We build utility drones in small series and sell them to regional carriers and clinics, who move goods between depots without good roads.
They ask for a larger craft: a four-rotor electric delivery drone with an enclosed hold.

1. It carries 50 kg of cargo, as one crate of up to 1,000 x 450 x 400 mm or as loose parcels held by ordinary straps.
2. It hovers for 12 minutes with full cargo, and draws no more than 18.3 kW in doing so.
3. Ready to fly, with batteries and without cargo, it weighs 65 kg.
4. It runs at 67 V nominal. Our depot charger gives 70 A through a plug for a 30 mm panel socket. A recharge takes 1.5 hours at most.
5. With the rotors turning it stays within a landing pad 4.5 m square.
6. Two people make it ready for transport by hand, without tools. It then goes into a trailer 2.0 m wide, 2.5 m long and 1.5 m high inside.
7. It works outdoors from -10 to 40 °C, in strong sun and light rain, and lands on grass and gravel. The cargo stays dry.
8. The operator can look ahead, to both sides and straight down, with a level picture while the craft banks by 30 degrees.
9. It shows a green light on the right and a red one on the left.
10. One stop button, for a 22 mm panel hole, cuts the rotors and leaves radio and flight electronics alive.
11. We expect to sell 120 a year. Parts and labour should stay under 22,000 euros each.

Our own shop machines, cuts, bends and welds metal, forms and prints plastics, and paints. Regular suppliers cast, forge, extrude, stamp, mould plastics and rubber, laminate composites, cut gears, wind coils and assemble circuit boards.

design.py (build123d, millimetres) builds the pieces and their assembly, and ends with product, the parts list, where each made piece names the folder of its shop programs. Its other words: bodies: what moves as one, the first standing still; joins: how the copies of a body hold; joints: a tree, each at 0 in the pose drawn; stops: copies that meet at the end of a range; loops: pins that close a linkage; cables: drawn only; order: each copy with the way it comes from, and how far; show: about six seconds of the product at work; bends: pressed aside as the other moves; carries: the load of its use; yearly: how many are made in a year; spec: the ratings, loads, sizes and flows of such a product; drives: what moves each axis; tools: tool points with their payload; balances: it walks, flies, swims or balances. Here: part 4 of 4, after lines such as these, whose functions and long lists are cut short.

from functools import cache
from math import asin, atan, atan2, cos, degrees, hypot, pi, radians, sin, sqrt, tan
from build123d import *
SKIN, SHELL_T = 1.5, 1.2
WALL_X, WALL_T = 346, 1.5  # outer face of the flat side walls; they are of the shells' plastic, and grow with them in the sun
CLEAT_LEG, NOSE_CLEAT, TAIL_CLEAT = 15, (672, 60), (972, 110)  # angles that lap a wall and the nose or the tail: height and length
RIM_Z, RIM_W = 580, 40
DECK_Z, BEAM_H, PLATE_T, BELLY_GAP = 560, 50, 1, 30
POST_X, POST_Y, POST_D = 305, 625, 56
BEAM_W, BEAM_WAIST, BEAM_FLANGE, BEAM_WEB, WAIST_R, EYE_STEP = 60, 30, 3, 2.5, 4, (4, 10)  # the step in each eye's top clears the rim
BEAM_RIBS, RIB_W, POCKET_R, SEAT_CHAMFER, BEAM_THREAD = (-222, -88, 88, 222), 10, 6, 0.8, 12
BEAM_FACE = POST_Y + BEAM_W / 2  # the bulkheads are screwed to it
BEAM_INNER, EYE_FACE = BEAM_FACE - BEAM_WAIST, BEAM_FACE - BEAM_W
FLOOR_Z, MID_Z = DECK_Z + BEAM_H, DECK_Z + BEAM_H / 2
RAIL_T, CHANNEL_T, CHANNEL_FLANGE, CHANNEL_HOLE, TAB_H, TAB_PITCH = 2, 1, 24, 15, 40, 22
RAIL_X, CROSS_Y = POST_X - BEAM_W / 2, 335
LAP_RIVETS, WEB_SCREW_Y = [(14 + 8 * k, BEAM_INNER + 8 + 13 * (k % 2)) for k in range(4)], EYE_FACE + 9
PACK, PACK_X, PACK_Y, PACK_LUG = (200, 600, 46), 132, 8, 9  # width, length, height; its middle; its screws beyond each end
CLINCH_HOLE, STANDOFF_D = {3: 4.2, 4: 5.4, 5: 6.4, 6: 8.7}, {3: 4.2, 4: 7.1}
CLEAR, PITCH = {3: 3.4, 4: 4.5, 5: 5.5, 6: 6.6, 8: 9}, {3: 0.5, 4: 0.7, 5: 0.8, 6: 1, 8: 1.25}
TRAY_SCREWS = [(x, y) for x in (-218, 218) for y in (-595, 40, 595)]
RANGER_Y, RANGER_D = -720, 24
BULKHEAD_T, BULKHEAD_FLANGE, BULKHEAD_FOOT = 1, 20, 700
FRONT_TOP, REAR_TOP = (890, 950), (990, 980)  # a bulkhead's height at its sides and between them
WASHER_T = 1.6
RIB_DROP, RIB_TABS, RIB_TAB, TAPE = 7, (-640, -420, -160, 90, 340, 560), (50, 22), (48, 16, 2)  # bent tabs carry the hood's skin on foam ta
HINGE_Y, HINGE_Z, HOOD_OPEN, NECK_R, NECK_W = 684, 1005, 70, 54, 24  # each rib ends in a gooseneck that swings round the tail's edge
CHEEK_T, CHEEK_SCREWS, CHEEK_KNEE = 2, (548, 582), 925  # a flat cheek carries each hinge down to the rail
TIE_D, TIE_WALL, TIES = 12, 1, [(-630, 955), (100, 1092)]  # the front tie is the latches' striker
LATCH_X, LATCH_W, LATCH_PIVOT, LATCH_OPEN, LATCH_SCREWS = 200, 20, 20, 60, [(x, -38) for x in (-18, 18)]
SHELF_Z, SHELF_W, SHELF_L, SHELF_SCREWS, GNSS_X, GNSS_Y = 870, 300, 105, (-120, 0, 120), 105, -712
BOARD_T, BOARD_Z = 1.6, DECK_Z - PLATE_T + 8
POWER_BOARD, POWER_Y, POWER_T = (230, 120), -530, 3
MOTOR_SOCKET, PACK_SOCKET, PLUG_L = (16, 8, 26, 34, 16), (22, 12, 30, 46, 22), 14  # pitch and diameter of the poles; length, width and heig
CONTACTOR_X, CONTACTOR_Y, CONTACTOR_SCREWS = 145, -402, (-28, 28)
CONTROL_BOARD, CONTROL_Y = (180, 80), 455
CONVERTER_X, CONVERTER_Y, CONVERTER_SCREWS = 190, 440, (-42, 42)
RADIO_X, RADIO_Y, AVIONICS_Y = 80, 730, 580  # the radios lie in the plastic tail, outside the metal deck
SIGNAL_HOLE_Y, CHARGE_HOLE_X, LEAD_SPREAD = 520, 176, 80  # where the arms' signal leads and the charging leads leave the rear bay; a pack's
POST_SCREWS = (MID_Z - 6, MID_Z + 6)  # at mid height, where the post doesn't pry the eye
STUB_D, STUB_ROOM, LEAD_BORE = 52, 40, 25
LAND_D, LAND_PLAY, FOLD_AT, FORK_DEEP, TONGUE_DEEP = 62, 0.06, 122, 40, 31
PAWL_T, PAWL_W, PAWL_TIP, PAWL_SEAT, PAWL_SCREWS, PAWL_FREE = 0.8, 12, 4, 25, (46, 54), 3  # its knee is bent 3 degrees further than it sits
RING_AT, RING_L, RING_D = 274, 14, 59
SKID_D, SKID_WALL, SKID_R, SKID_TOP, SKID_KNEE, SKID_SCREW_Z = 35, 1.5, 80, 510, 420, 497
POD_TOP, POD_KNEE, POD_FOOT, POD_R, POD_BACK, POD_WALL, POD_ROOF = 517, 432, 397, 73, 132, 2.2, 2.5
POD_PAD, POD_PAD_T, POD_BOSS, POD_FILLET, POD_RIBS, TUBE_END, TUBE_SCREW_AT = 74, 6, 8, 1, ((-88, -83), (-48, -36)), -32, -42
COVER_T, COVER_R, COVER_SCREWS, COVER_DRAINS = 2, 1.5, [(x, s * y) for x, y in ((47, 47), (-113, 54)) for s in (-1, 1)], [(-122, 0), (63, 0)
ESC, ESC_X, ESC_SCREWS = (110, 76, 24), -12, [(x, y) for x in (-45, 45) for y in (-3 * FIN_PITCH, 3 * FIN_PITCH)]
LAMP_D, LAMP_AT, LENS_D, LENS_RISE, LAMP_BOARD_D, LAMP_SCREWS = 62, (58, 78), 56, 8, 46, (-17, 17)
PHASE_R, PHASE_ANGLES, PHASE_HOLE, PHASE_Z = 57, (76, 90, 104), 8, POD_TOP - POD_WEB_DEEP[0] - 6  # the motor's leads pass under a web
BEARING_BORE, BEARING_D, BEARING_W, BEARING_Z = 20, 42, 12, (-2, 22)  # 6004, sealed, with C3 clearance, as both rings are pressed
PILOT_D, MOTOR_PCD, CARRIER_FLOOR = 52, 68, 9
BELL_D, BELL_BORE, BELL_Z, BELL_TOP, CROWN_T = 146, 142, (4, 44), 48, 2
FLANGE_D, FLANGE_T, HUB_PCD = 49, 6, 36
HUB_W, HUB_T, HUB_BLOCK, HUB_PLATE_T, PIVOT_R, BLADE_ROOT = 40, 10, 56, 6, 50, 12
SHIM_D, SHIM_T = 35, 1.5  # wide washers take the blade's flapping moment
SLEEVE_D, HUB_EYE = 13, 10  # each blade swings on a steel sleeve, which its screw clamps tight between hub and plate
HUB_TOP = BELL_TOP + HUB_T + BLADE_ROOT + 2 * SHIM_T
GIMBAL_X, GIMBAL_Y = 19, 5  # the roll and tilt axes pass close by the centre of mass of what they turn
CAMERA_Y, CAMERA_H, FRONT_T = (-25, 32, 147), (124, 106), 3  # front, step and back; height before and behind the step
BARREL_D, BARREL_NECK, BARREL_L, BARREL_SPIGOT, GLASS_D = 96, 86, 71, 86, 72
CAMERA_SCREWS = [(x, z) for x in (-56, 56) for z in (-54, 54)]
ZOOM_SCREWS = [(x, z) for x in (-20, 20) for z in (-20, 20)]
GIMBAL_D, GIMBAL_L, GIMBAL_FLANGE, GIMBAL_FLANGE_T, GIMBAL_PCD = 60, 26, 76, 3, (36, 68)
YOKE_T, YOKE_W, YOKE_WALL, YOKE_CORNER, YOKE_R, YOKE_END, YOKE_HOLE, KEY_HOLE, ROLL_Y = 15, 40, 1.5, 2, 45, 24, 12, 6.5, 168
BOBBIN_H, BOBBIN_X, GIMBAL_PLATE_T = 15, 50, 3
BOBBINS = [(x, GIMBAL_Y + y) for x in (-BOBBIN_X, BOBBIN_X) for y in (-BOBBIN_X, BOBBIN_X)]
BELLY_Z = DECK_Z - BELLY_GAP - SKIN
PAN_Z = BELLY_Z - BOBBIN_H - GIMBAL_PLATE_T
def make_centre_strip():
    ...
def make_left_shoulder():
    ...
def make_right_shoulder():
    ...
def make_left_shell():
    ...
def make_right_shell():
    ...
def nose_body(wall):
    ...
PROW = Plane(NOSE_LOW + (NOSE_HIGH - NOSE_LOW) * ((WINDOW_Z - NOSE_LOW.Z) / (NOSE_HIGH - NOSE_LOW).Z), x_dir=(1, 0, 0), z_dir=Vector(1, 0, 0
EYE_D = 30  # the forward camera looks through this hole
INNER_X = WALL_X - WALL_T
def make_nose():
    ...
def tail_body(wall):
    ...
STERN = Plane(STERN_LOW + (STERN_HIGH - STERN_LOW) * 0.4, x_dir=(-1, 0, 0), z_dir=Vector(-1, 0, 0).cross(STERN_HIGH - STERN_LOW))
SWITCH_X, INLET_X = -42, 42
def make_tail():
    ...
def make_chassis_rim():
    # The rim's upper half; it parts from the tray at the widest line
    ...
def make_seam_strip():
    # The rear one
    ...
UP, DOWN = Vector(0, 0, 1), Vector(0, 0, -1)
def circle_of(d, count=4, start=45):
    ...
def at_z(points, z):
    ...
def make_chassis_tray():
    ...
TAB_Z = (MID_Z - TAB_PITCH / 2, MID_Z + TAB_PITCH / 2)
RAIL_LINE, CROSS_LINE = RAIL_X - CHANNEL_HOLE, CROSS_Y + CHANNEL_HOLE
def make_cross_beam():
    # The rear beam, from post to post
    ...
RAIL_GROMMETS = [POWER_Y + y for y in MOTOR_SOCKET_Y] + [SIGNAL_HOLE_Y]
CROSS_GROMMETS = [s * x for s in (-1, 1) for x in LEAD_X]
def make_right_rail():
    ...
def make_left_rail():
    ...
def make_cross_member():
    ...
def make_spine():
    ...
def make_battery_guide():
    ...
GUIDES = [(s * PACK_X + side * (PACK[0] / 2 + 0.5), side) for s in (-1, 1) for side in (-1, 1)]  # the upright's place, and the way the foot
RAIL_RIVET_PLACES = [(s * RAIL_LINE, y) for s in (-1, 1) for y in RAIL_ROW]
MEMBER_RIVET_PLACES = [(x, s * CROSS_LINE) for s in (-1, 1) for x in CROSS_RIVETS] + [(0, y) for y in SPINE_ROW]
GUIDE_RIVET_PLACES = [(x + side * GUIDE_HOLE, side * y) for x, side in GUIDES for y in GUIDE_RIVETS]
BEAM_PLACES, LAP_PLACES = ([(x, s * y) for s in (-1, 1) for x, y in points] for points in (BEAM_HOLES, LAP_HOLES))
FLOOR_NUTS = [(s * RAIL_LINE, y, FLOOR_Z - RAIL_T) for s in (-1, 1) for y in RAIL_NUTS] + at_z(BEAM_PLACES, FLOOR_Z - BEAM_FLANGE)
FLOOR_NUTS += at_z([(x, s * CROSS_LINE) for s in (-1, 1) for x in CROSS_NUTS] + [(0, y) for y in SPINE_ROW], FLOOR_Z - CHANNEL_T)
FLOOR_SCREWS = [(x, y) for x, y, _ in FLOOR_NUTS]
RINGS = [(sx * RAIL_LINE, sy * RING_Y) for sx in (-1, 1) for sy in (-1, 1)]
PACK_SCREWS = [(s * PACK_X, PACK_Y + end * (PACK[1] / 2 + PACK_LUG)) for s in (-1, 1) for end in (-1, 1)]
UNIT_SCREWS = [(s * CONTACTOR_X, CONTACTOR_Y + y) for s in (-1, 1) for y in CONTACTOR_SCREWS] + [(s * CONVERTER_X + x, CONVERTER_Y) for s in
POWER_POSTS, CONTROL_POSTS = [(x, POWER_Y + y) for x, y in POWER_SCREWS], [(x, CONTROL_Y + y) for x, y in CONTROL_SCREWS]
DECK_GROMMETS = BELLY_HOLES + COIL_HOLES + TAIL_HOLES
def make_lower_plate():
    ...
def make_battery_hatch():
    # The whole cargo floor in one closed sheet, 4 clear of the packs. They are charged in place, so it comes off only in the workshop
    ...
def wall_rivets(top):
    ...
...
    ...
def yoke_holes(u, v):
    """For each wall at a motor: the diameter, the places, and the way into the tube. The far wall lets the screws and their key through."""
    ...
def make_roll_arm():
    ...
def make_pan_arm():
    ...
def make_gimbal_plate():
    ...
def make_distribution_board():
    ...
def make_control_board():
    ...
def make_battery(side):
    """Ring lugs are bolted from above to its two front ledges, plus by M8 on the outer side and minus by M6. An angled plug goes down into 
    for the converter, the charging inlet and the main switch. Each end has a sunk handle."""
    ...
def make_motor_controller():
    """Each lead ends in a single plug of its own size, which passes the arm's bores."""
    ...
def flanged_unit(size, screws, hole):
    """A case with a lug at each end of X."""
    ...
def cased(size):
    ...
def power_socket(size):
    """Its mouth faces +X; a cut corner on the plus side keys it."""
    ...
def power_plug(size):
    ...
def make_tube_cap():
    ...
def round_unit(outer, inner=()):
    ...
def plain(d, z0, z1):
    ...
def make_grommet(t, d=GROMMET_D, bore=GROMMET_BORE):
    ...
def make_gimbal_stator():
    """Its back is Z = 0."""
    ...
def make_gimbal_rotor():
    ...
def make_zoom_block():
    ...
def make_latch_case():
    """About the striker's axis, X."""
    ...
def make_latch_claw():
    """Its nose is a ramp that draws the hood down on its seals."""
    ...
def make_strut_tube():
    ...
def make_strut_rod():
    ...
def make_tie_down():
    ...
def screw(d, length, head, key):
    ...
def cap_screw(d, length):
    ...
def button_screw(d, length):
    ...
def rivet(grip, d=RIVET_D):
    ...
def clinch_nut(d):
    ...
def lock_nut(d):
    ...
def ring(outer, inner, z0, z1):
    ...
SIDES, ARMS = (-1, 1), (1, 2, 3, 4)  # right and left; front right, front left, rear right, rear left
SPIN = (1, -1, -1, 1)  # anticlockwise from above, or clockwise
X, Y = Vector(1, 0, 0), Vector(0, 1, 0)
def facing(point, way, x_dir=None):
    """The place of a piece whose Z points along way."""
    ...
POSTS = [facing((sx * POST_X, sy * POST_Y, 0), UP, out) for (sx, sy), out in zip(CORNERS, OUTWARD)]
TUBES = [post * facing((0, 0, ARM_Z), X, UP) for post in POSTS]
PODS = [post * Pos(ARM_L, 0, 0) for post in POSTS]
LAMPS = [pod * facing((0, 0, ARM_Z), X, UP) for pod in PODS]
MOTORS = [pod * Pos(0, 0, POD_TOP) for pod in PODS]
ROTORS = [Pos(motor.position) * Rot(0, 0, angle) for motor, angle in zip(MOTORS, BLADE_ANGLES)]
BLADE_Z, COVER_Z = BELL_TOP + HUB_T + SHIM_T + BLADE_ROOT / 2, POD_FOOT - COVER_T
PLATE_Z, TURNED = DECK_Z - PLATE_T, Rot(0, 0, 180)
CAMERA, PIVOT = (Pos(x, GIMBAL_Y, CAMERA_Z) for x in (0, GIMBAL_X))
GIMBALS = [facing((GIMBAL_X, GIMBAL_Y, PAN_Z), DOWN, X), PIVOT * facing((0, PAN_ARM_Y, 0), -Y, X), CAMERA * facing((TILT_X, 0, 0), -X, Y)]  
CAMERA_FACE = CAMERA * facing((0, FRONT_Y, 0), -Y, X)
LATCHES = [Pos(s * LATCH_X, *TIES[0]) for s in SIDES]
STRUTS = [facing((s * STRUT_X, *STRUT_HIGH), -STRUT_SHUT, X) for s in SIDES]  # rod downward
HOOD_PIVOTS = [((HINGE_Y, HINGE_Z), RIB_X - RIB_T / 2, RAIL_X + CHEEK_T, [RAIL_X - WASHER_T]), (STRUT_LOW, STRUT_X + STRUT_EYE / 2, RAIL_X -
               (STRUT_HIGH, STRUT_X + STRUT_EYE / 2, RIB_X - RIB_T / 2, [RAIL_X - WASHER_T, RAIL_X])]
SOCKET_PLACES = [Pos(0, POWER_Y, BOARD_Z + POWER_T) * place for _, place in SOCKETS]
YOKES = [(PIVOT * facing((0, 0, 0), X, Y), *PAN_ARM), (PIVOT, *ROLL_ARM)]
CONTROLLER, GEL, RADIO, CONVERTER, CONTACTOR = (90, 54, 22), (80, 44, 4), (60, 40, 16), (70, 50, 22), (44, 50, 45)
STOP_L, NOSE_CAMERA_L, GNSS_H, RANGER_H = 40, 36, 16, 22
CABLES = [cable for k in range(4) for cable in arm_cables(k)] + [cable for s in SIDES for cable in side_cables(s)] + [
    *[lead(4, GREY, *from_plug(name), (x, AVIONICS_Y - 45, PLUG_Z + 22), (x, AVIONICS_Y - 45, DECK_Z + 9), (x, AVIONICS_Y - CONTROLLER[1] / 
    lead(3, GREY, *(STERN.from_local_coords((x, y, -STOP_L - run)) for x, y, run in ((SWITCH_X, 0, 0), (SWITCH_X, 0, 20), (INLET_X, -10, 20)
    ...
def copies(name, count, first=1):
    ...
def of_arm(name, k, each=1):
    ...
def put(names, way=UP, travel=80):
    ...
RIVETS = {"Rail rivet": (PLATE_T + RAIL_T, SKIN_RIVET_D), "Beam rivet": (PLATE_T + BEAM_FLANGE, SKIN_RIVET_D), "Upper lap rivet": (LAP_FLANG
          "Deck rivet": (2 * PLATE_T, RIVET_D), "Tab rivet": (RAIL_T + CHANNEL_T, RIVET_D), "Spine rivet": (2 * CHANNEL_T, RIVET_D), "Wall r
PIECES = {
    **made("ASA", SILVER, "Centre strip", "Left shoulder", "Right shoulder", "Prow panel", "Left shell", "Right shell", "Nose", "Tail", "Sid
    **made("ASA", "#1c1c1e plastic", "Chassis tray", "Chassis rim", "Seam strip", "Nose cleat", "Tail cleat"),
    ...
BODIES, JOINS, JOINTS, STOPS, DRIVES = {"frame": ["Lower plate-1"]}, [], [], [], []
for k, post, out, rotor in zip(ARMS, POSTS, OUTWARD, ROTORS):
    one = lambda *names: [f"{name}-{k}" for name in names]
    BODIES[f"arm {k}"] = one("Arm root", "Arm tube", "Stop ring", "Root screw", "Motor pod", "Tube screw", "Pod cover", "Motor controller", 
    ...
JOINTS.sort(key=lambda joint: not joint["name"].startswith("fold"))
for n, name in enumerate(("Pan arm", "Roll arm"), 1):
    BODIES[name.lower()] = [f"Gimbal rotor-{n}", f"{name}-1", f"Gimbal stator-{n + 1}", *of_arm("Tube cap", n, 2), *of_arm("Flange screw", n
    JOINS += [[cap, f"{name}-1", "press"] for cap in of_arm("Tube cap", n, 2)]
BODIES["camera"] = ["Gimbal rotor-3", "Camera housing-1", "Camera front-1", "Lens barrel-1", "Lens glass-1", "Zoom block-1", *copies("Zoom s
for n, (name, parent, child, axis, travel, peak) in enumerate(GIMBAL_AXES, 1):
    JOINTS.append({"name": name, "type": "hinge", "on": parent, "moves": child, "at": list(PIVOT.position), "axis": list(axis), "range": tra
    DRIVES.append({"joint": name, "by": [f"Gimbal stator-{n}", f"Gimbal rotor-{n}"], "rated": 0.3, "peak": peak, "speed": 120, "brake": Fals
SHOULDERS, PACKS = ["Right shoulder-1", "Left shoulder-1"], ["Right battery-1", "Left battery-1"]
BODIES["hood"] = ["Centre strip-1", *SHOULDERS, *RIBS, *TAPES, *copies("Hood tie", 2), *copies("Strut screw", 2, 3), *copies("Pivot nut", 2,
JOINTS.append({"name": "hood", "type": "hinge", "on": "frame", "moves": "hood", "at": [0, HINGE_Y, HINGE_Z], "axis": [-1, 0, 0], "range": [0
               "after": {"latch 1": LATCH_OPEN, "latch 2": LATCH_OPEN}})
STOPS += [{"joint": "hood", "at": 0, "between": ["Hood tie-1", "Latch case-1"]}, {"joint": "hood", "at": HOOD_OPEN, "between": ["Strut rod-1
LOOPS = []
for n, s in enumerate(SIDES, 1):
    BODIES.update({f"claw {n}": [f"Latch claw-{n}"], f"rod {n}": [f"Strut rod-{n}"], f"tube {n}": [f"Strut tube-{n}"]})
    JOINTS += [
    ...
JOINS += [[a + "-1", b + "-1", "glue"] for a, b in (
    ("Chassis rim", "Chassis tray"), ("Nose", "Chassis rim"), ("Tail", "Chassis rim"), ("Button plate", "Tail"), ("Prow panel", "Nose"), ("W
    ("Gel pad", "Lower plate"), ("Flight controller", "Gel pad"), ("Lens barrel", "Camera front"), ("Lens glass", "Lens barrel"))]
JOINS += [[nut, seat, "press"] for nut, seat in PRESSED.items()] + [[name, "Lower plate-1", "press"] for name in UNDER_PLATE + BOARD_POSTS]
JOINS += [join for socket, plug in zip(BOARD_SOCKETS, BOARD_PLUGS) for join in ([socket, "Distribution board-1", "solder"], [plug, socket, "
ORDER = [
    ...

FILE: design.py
    {"group": "lens", "steps": [{"put": ["Camera front-1"]}, put("Lens barrel-1", -Y), put("Lens glass-1", -Y)]},
    {"group": "camera", "steps": [{"put": ["Camera housing-1"]}, put("Zoom block-1", -Y, 240), put(copies("Zoom screw", 4), Y, 20), put("@lens", -Y), put(copies("Camera screw", 4), -Y, 90),
                                  put(["Gimbal stator-3", "Gimbal rotor-3"], X), put(copies("Camera screw", 4, 5), X, 50)]},
    {"group": "gimbal", "steps": [
        {"put": ["Gimbal plate-1"]}, put(["Gimbal stator-1", "Gimbal rotor-1"], DOWN), put(copies("Stator screw", 4), UP, 20), put("Pan arm-1", DOWN), put(of_arm("Flange screw", 1, 4), DOWN, 30),
        put(["Gimbal stator-2", "Gimbal rotor-2"], -Y), put(of_arm("Flange screw", 2, 4), Y, 30), put("Roll arm-1", -Y), put(of_arm("Flange screw", 3, 4), -Y, 30),
        *[put(f"Tube cap-{n}", way, 20) for n, way in enumerate((DOWN, -Y, -Y, -X), 1)], put("@camera", -X), put(of_arm("Flange screw", 4, 4), X, 30)]},
    put("@gimbal", DOWN, 30), put(copies("Bobbin nut", 4), DOWN, 20),
]

spin = lambda turns: {f"rotor {k}": 360 * turns for k in ARMS}
product = {
    "name": "Cargo quadcopter with a streamlined pod",
    "yearly": 120,
    "pieces": PIECES,
    "bodies": BODIES,
    "joins": JOINS,
    "joints": JOINTS,
    "stops": STOPS,
    "loops": LOOPS,
    "drives": DRIVES,
    "bends": [[f"Hood seal-{n}", name] for n, name in enumerate(SHOULDERS, 1)] + [[f"Collar pawl-{k}", f"Lock collar-{k}"] for k in ARMS],
    "tools": [{"on": "Battery hatch-1", "at": [0, 0, FLOOR_Z + PLATE_T], "payload_kg": 50}],
    "carries": [{"on": ["Battery hatch-1"], "newtons": 490}],
    "balances": True,  # it flies
    "cables": CABLES,
    "order": ORDER,
    "show": [
        {"move": {"latch 1": LATCH_OPEN, "latch 2": LATCH_OPEN}, "seconds": 0.3},
        {"move": {"hood": HOOD_OPEN}, "seconds": 1.2},
        {"move": {"hood": 0}, "seconds": 1},
        {"move": {"latch 1": 0, "latch 2": 0}, "seconds": 0.3},
        {"move": {**spin(2), "pan": 80, "roll": 20, "tilt": 30}, "seconds": 1.2, "light": True},
        {"move": {**spin(6), "pan": -80, "roll": -25, "tilt": 90}, "seconds": 1.4, "steady": True},
        {"move": {**spin(9), "pan": 0, "roll": 0, "tilt": 0}, "seconds": 1.2},
    ],
    "spec": {"grams": 65000, "volts": 67, "watts": 18300, "run_hours": 0.2},  # with batteries and without cargo; hover with full load
}

if __name__ == "__main__":
    def each(piece, places):
        return [place * piece for place in places]

    def spread(piece, points, way=UP):
        return each(piece, [facing(point, way) for point in points])

    def on_each(piece, places, points, way=UP):
        return each(piece, [place * facing(point, way) for place in places for point in points])

    def both_ends(piece, points, way):
        """At the front and at the rear; points (x, y, z) and way are the rear's."""
        return each(piece, [facing((x, s * y, z), Y * (s * way)) for s in SIDES for x, y, z in points])

    def blades(hand):
        return each(blade(hand), [rotor * Rot(0, 0, angle) * Pos(0, 0, BLADE_Z) for rotor, turn in zip(ROTORS, SPIN) if turn == hand for angle in (0, 180)])

    def by_side(piece, right, left):
        return each(piece, [Pos(right, 0, 0), Pos(left, 0, 0)])

    def cleats(piece, body, z, way):
        point, into, _ = cleat_seat(body, z, way)
        return each(piece, [facing((s * point.X, point.Y, point.Z), into.cross(-X * s), into) for s in SIDES])

    lens = make_lamp_lens()
    back = BEAM_FACE + BULKHEAD_T
    pivot_heads = [facing((s * head, *point), X * (s if head > nut else -s)) for point, head, nut, _ in HOOD_PIVOTS for s in SIDES]
    assembly = Compound(children=[
        Location() * make_centre_strip(),  # Centre strip-1
        Location() * make_left_shoulder(),  # Left shoulder-1
        Location() * make_right_shoulder(),  # Right shoulder-1
        Location() * make_left_shell(),  # Left shell-1
        Location() * make_right_shell(),  # Right shell-1
        Location() * make_nose(),  # Nose-1
        Location() * make_tail(),  # Tail-1
        Location() * make_chassis_tray(),  # Chassis tray-1
        Location() * make_chassis_rim(),  # Chassis rim-1
        *each(make_seam_strip(), [Pos(0, 0, RIM_Z) * TURNED, Pos(0, 0, RIM_Z)]),  # Seam strip
        *cleats(make_nose_cleat(), nose_body(SKIN), NOSE_CLEAT[0], -1),  # Nose cleat
        *cleats(make_tail_cleat(), tail_body(SKIN), TAIL_CLEAT[0], 1),  # Tail cleat
        *by_side(make_side_wall(), -WALL_X, INNER_X),  # Side wall
        *by_side(make_slit_insert(), -SLIT_X - SLIT_T, SLIT_X),  # Slit insert
        *each(cased(SLIT_TAPE), [facing((s * WALL_X, y, wall_top(y) - 12), X * s, (0, 1, wall_top(y + 1) - wall_top(y))) for s in SIDES for y in SLIT_TAPES]),  # Slit tape
        *by_side(make_hood_seal(), -INNER_X, INNER_X - SEAL_T),  # Hood seal
        PROW.location * make_prow_panel(),  # Prow panel-1
        PROW.location * make_window_bezel(),  # Window bezel-1
        PROW.location * make_nose_window(),  # Nose window-1
        PROW.location * round_unit([*plain(44, -NOSE_CAMERA_L, -SKIN), *plain(EYE_D - 1, -SKIN, -0.2)]),  # Nose camera-1
        STERN.location * round_unit([*plain(19, -STOP_L, -12), *plain(22, -12, 0), *plain(29, 0, 5), *plain(18, 5, 12), (32, 12), (32, 18), (24, 22)]),  # Stop button-1
        STERN.location * Pos(0, 0, -SKIN - BACKING_T) * make_button_plate(),  # Button plate-1
        STERN.location * Pos(0, 0, -SKIN - BACKING_T - 5) * ring(29, 22, 0, 5),  # Stop button nut-1
        STERN.location * Pos(SWITCH_X, 0) * round_unit([*plain(19, -STOP_L, -12), *plain(22, -12, 0), *plain(29, 0, 4), *plain(20, 4, 10)]),  # Main switch-1
        STERN.location * Pos(SWITCH_X, 0, -SKIN - BACKING_T - 5) * ring(29, 22, 0, 5),  # Switch nut-1
        STERN.location * Pos(INLET_X, 0) * round_unit([*plain(27, -STOP_L, -12), *plain(30, -12, 0), *plain(38, 0, 3), *plain(33, 3, 14)]),  # Charging inlet-1
        STERN.location * Pos(INLET_X, 0, -SKIN - BACKING_T - 5) * ring(38, 30, 0, 5),  # Inlet nut-1
        Pos(0, 0, PLATE_Z) * make_lower_plate(),  # Lower plate-1
        Pos(0, 0, FLOOR_Z) * make_battery_hatch(),  # Battery hatch-1
        *each(make_cross_beam(), [TURNED, Location()]),  # Cross beam
        Pos(-RAIL_X, 0, 0) * make_right_rail(),  # Right rail-1
        Pos(RAIL_X, 0, 0) * TURNED * make_left_rail(),  # Left rail-1
        *each(make_cross_member(), [Pos(0, s * CROSS_Y, 0) * Rot(0, 0, 90 * s) for s in SIDES]),  # Cross member
        Pos(-CHANNEL_HOLE, 0, 0) * make_spine(),  # Spine-1
        *each(make_battery_guide(), [Pos(x, 0, DECK_Z) * Rot(0, 0, 90 - 90 * side) for x, side in GUIDES]),  # Battery guide
        *spread(rivet(*RIVETS["Rail rivet"]), at_z(RAIL_RIVET_PLACES, PLATE_Z), DOWN),  # Rail rivet
        *spread(rivet(*RIVETS["Beam rivet"]), at_z(BEAM_PLACES, PLATE_Z), DOWN),  # Beam rivet
        *spread(rivet(*RIVETS["Upper lap rivet"]), at_z(LAP_PLACES, FLOOR_Z)),  # Upper lap rivet
        *spread(rivet(*RIVETS["Lower lap rivet"]), at_z(LAP_PLACES, PLATE_Z), DOWN),  # Lower lap rivet
        *spread(rivet(*RIVETS["Deck rivet"]), at_z(MEMBER_RIVET_PLACES + GUIDE_RIVET_PLACES, PLATE_Z), DOWN),  # Deck rivet
        *each(rivet(*RIVETS["Tab rivet"]), [facing((s * RAIL_X, end * CROSS_LINE, z), X * s) for s in SIDES for end in SIDES for z in TAB_Z]),  # Tab rivet
        *both_ends(rivet(*RIVETS["Spine rivet"]), [(0, CROSS_Y + CHANNEL_T, z) for z in TAB_Z], 1),  # Spine rivet
        *each(button_screw(6, 12), [facing((s * (RAIL_X - RAIL_T), end * WEB_SCREW_Y, z), -X * s) for s in SIDES for end in SIDES for z in TAB_Z]),  # Web screw
        *spread(clinch_nut(5), FLOOR_NUTS, DOWN),  # Floor nut
        *spread(clinch_nut(6), at_z(RINGS, FLOOR_Z - RAIL_T), DOWN),  # Ring nut
        *spread(clinch_nut(4), at_z(UNIT_SCREWS, PLATE_Z), DOWN),  # Unit nut
        *spread(clinch_nut(5), at_z(PACK_SCREWS, PLATE_Z), DOWN),  # Pack nut
        *spread(ring(STANDOFF_D[4], 4, 0, BELLY_GAP), at_z(TRAY_SCREWS + BOBBINS, DECK_Z), DOWN),  # Tray standoff
        *spread(ring(STANDOFF_D[3], 3, 0, BOARD_Z - PLATE_Z), at_z(POWER_POSTS + CONTROL_POSTS, PLATE_Z)),  # Board standoff
        *spread(button_screw(4, 10), at_z(TRAY_SCREWS, BELLY_Z), DOWN),  # Tray screw
        *spread(button_screw(5, 8), at_z(FLOOR_SCREWS, FLOOR_Z + PLATE_T)),  # Floor screw
        *spread(make_tie_down(), at_z(RINGS, FLOOR_Z + PLATE_T)),  # Tie-down ring
        *each(make_grommet(RAIL_T), [facing((s * RAIL_X, y, MID_Z), -X * s) for s in SIDES for y in RAIL_GROMMETS]),  # Rail grommet
        *spread(make_grommet(BEAM_WEB), [(s * CHARGE_HOLE_X, BEAM_FACE, MID_Z) for s in SIDES], -Y),  # Beam grommet
        *each(make_grommet(PLATE_T), [facing((x, s * CROSS_Y, MID_Z), Y * s) for s in SIDES for x in CROSS_GROMMETS] + [Pos(x, y, PLATE_Z) for x, y in DECK_GROMMETS]),  # Grommet
        Pos(-PACK_X, PACK_Y, DECK_Z) * make_battery(-1),  # Right battery-1
        Pos(PACK_X, PACK_Y, DECK_Z) * make_battery(1),  # Left battery-1
        *spread(cap_screw(5, 8), at_z(PACK_SCREWS, DECK_Z + 3)),  # Pack screw
        Pos(0, POWER_Y, BOARD_Z) * make_distribution_board(),  # Distribution board-1
        Pos(0, CONTROL_Y, BOARD_Z) * make_control_board(),  # Control board-1
        *spread(button_screw(3, 6), at_z(POWER_POSTS, BOARD_Z + POWER_T) + at_z(CONTROL_POSTS, BOARD_Z + BOARD_T)),  # Board screw
        *each(power_socket(MOTOR_SOCKET), SOCKET_PLACES[:4]),  # Power socket
        *each(power_plug(MOTOR_SOCKET), SOCKET_PLACES[:4]),  # Power plug
        *each(power_socket(PACK_SOCKET), SOCKET_PLACES[4:]),  # Pack socket
        *each(power_plug(PACK_SOCKET), SOCKET_PLACES[4:]),  # Pack plug
        *each(flanged_unit(CONTACTOR, CONTACTOR_SCREWS, CLEAR[4]), [Pos(s * CONTACTOR_X, CONTACTOR_Y, DECK_Z) * Rot(0, 0, 90) for s in SIDES]),  # Contactor
        *each(flanged_unit(CONVERTER, CONVERTER_SCREWS, CLEAR[4]), [Pos(s * CONVERTER_X, CONVERTER_Y, DECK_Z) for s in SIDES]),  # Converter
        *spread(button_screw(4, 8), at_z(UNIT_SCREWS, DECK_Z + 3)),  # Unit screw
        *each(cased(RADIO), [Pos(s * RADIO_X, RADIO_Y, BELLY_Z + SKIN) for s in SIDES]),  # Radio
        Pos(0, AVIONICS_Y, DECK_Z) * cased(GEL),  # Gel pad-1
        Pos(0, AVIONICS_Y, DECK_Z + GEL[2]) * cased(CONTROLLER),  # Flight controller-1
        Pos(0, RANGER_Y, BELLY_Z) * round_unit([*plain(RANGER_D - 1, 0, SKIN), *plain(40, SKIN, RANGER_H)]),  # Rangefinder-1
        TURNED * make_front_bulkhead(),  # Front bulkhead-1
        Location() * make_rear_bulkhead(),  # Rear bulkhead-1
        *both_ends(button_screw(5, 10), [(x, back, MID_Z) for x in BEAM_RIBS], 1),  # Bulkhead screw
        *each(rivet(*RIVETS["Wall rivet"]), [facing((s * WALL_X, end * WALL_RIVET_Y, z), X * s) for s in SIDES for end, top in ((-1, FRONT_TOP), (1, REAR_TOP)) for z in wall_rivets(top)]),  # Wall rivet
        Location() * make_antenna_shelf(),  # Antenna shelf-1
        *spread(button_screw(4, 8), [(x, -back - SHELF_T, z) for x, z in SHELF_BOLTS], -Y),  # Shelf screw
        *spread(lock_nut(4), [(x, -BEAM_FACE, z) for x, z in SHELF_BOLTS], Y),  # Shelf nut
        *spread(round_unit([(70, 0), (70, GNSS_H - 6), (54, GNSS_H)]), [(s * GNSS_X, GNSS_Y, SHELF_Z + SHELF_T) for s in SIDES]),  # GNSS antenna
        *each(make_latch_case(), LATCHES),  # Latch case
        *each(make_latch_claw(), LATCHES),  # Latch claw
        *spread(button_screw(4, 6), [(x, -back, z) for x, z in LATCH_BOLTS], -Y),  # Latch screw
        Location() * make_right_hood_rib(),  # Right hood rib-1
        Location() * make_left_hood_rib(),  # Left hood rib-1
        *each(cased(TAPE), [tab_plane(y, s).location * Pos(0, RIB_TAB[1] - TAPE[1] / 2 - 1) for s in SIDES for y in RIB_TABS]),  # Rib tape
        *each(make_hood_tie(), [Pos(0, *tie) for tie in TIES]),  # Hood tie
        *by_side(make_hinge_cheek(), -RAIL_X - CHEEK_T, RAIL_X),  # Hinge cheek
        *each(button_screw(5, 12), [facing((s * (RAIL_X + CHEEK_T), y, MID_Z), X * s) for s in SIDES for y in CHEEK_SCREWS]),  # Cheek screw
        *each(lock_nut(5), [facing((s * (RAIL_X - RAIL_T), y, MID_Z), -X * s) for s in SIDES for y in CHEEK_SCREWS]),  # Cheek nut
        *each(make_strut_tube(), STRUTS),  # Strut tube
        *each(make_strut_rod(), STRUTS),  # Strut rod
        *each(cap_screw(6, 16), pivot_heads[:2]),  # Hinge screw
        *each(cap_screw(6, 25), pivot_heads[2:]),  # Strut screw
        *each(ring(12, 6.4, 0, WASHER_T), [facing((s * x, *point), X * s) for point, _, _, washers in HOOD_PIVOTS for s in SIDES for x in washers]),  # Pivot washer
        *each(lock_nut(6), [facing((s * nut, *point), X * (s if nut > head else -s)) for point, head, nut, _ in HOOD_PIVOTS for s in SIDES]),  # Pivot nut
        *each(make_skid(), [TURNED, Location()]),  # Skid
        *each(make_post(), POSTS),  # Post
        *each(make_lead_guide(), POSTS),  # Lead guide
        *both_ends(cap_screw(6, 14), [(s * POST_X, EYE_FACE, z) for s in SIDES for z in POST_SCREWS], -1),  # Post screw
        *on_each(screw(6, 12, [(5, 0)], 3), POSTS, [(0.5 - POST_D / 2, 0, SKID_SCREW_Z)], -X),  # Skid screw
        *each(make_arm_stub(), TUBES),  # Arm stub
        *each(make_collar_pawl(), TUBES),  # Collar pawl
        *on_each(button_screw(3, 6), TUBES, [(-PAWL_SEAT - PAWL_T, 0, z) for z in PAWL_SCREWS], -X),  # Pawl screw

        *each(make_arm_root(), TUBES),  # Arm root
        *each(make_fold_pin(), [tube * facing((s * LEAD_BORE / 2, 0, FOLD_AT), X * s) for tube in TUBES for s in SIDES]),  # Fold pin
        *each(make_lock_collar(), TUBES),  # Lock collar
        *each(make_arm_tube(), TUBES),  # Arm tube
        *on_each(make_stop_ring(), TUBES, [(0, 0, RING_AT)]),  # Stop ring
        *on_each(button_screw(5, 8), TUBES, [(-RING_D / 2, 0, ROOT_SCREW_AT)], -X),  # Root screw
        *each(make_motor_pod(), PODS),  # Motor pod
        *on_each(make_grommet(POD_ROOF, PHASE_HOLE, 5.5), PODS, at_z(PHASE_HOLES, POD_TOP - POD_ROOF)),  # Phase grommet
        *on_each(cap_screw(5, 10), PODS, [(TUBE_SCREW_AT, 0, TUBE_SCREW_Z)], DOWN),  # Tube screw
        *each(make_pod_cover(), [pod * Pos(0, 0, COVER_Z) for pod in PODS]),  # Pod cover
        *on_each(button_screw(4, 10), PODS, at_z(COVER_SCREWS, COVER_Z), DOWN),  # Cover screw
        *each(make_motor_controller(), [pod * Pos(ESC_X, 0, POD_FOOT) for pod in PODS]),  # Motor controller
        *on_each(button_screw(3, 6), PODS, [(ESC_X + x, y, COVER_Z) for x, y in ESC_SCREWS], DOWN),  # Controller screw
        *each(make_lamp_housing(), LAMPS),  # Lamp housing
        *each(make_lamp_board(), [lamp * Pos(0, 0, LAMP_FLOOR) for lamp in LAMPS]),  # Lamp board
        *on_each(button_screw(3, 5), LAMPS, [(0, y, LAMP_FLOOR + BOARD_T) for y in LAMP_SCREWS]),  # Lamp screw
        *on_each(lens, LAMPS[::2], [(0, 0, LENS_SEAT)]),  # Green lens
        *on_each(lens, LAMPS[1::2], [(0, 0, LENS_SEAT)]),  # Red lens
        *each(make_stator_carrier(), MOTORS),  # Stator carrier
        *each(make_stator(), MOTORS),  # Stator
        *on_each(cap_screw(6, 16), MOTORS, at_z(circle_of(MOTOR_PCD), -POD_PAD_T), DOWN),  # Motor screw
        *on_each(ring(BEARING_D, 27.2, 0, BEARING_W), MOTORS, [(0, 0, z) for z in BEARING_Z]),  # Bearing outer ring
        *on_each(ring(27, BEARING_BORE, 0, BEARING_W), ROTORS, [(0, 0, z) for z in BEARING_Z]),  # Bearing inner ring
        *on_each(make_outer_spacer(), MOTORS, [(0, 0, BEARING_Z[0] + BEARING_W)]),  # Outer spacer
        *on_each(make_inner_spacer(), ROTORS, [(0, 0, BEARING_Z[0] + BEARING_W)]),  # Inner spacer
        *each(make_motor_shaft(), ROTORS),  # Motor shaft
        *on_each(ring(*THRUST_WASHER, 0, THRUST_T), ROTORS, [(0, 0, BEARING_Z[0])], DOWN),  # Thrust washer
        *on_each(cap_screw(8, 16), ROTORS, [(0, 0, BEARING_Z[0] - THRUST_T)], DOWN),  # Shaft screw
        *each(make_motor_bell(), ROTORS),  # Motor bell
        *each(make_magnet_ring(), ROTORS),  # Magnet ring
        *each(make_propeller_hub(), ROTORS),  # Propeller hub
        *each(make_hub_plate(), [rotor * Pos(0, 0, HUB_TOP) for rotor in ROTORS]),  # Hub plate
        *on_each(cap_screw(6, 40), ROTORS, at_z(circle_of(HUB_PCD), HUB_TOP + HUB_PLATE_T)),  # Hub screw
        *on_each(button_screw(8, 30), ROTORS, at_z(PIVOTS, HUB_TOP + HUB_PLATE_T)),  # Blade screw
        *on_each(ring(SLEEVE_D, 8.1, BELL_TOP + HUB_T, HUB_TOP), ROTORS, at_z(PIVOTS, 0)),  # Blade sleeve
        *on_each(ring(SHIM_D, SLEEVE_D + 0.2, 0, SHIM_T), ROTORS, at_z(PIVOTS, BELL_TOP + HUB_T) + at_z(PIVOTS, HUB_TOP - SHIM_T)),  # Blade washer
        *blades(1),  # CCW blade
        *blades(-1),  # CW blade
        *spread(round_unit([*plain(4, -BOBBIN_H - 10, -BOBBIN_H), *plain(15, -BOBBIN_H, 0), *plain(4, 0, 10)]), at_z(BOBBINS, BELLY_Z)),  # Bobbin
        *spread(lock_nut(4), at_z(BOBBINS, PAN_Z), DOWN),  # Bobbin nut
        Pos(0, GIMBAL_Y, PAN_Z) * make_gimbal_plate(),  # Gimbal plate-1
        *each(make_gimbal_stator(), GIMBALS),  # Gimbal stator
        *each(make_gimbal_rotor(), GIMBALS),  # Gimbal rotor
        *on_each(button_screw(3, 8), GIMBALS[:1], at_z(circle_of(GIMBAL_PCD[0]), -GIMBAL_PLATE_T), DOWN),  # Stator screw
        *each(button_screw(3, 6), [place * facing(p + way * YOKE_WALL, way) for place, u, v in YOKES for d, points, way in yoke_holes(u, v)[::-1] if d == CLEAR[3] for p in points]),  # Flange screw
        YOKES[0][0] * make_pan_arm(),  # Pan arm-1
        YOKES[1][0] * make_roll_arm(),  # Roll arm-1
        *each(make_tube_cap(), [place * facing(*end, UP) for place, u, v in YOKES for end in (((u - YOKE_T / 2, -YOKE_END, 0), -Y), ((-YOKE_END, v - YOKE_T / 2, 0), -X))]),  # Tube cap
        CAMERA * make_camera_housing(),  # Camera housing-1
        CAMERA * make_zoom_block(),  # Zoom block-1
        *on_each(button_screw(3, 8), [CAMERA], [(x, BACK_Y, z) for x, z in ZOOM_SCREWS], Y),  # Zoom screw
        CAMERA_FACE * make_camera_front(),  # Camera front-1
        CAMERA_FACE * Pos(0, 0, FRONT_T) * make_lens_barrel(),  # Lens barrel-1
        CAMERA_FACE * Pos(0, 0, FRONT_T + GLASS_Z) * round_unit(plain(GLASS_D, 0, 2)),  # Lens glass-1
        *each(screw(2.9, 9.5, [(5.5, 0), (5.5, 1.4), (3.6, 2.4)], 1.5), [CAMERA_FACE * Pos(x, z, FRONT_T) for x, z in CAMERA_SCREWS] + [GIMBALS[2] * facing(p, DOWN) for p in at_z(TILT_SCREWS, GIMBAL_L - GIMBAL_FLANGE_T)]),  # Camera screw
    ])
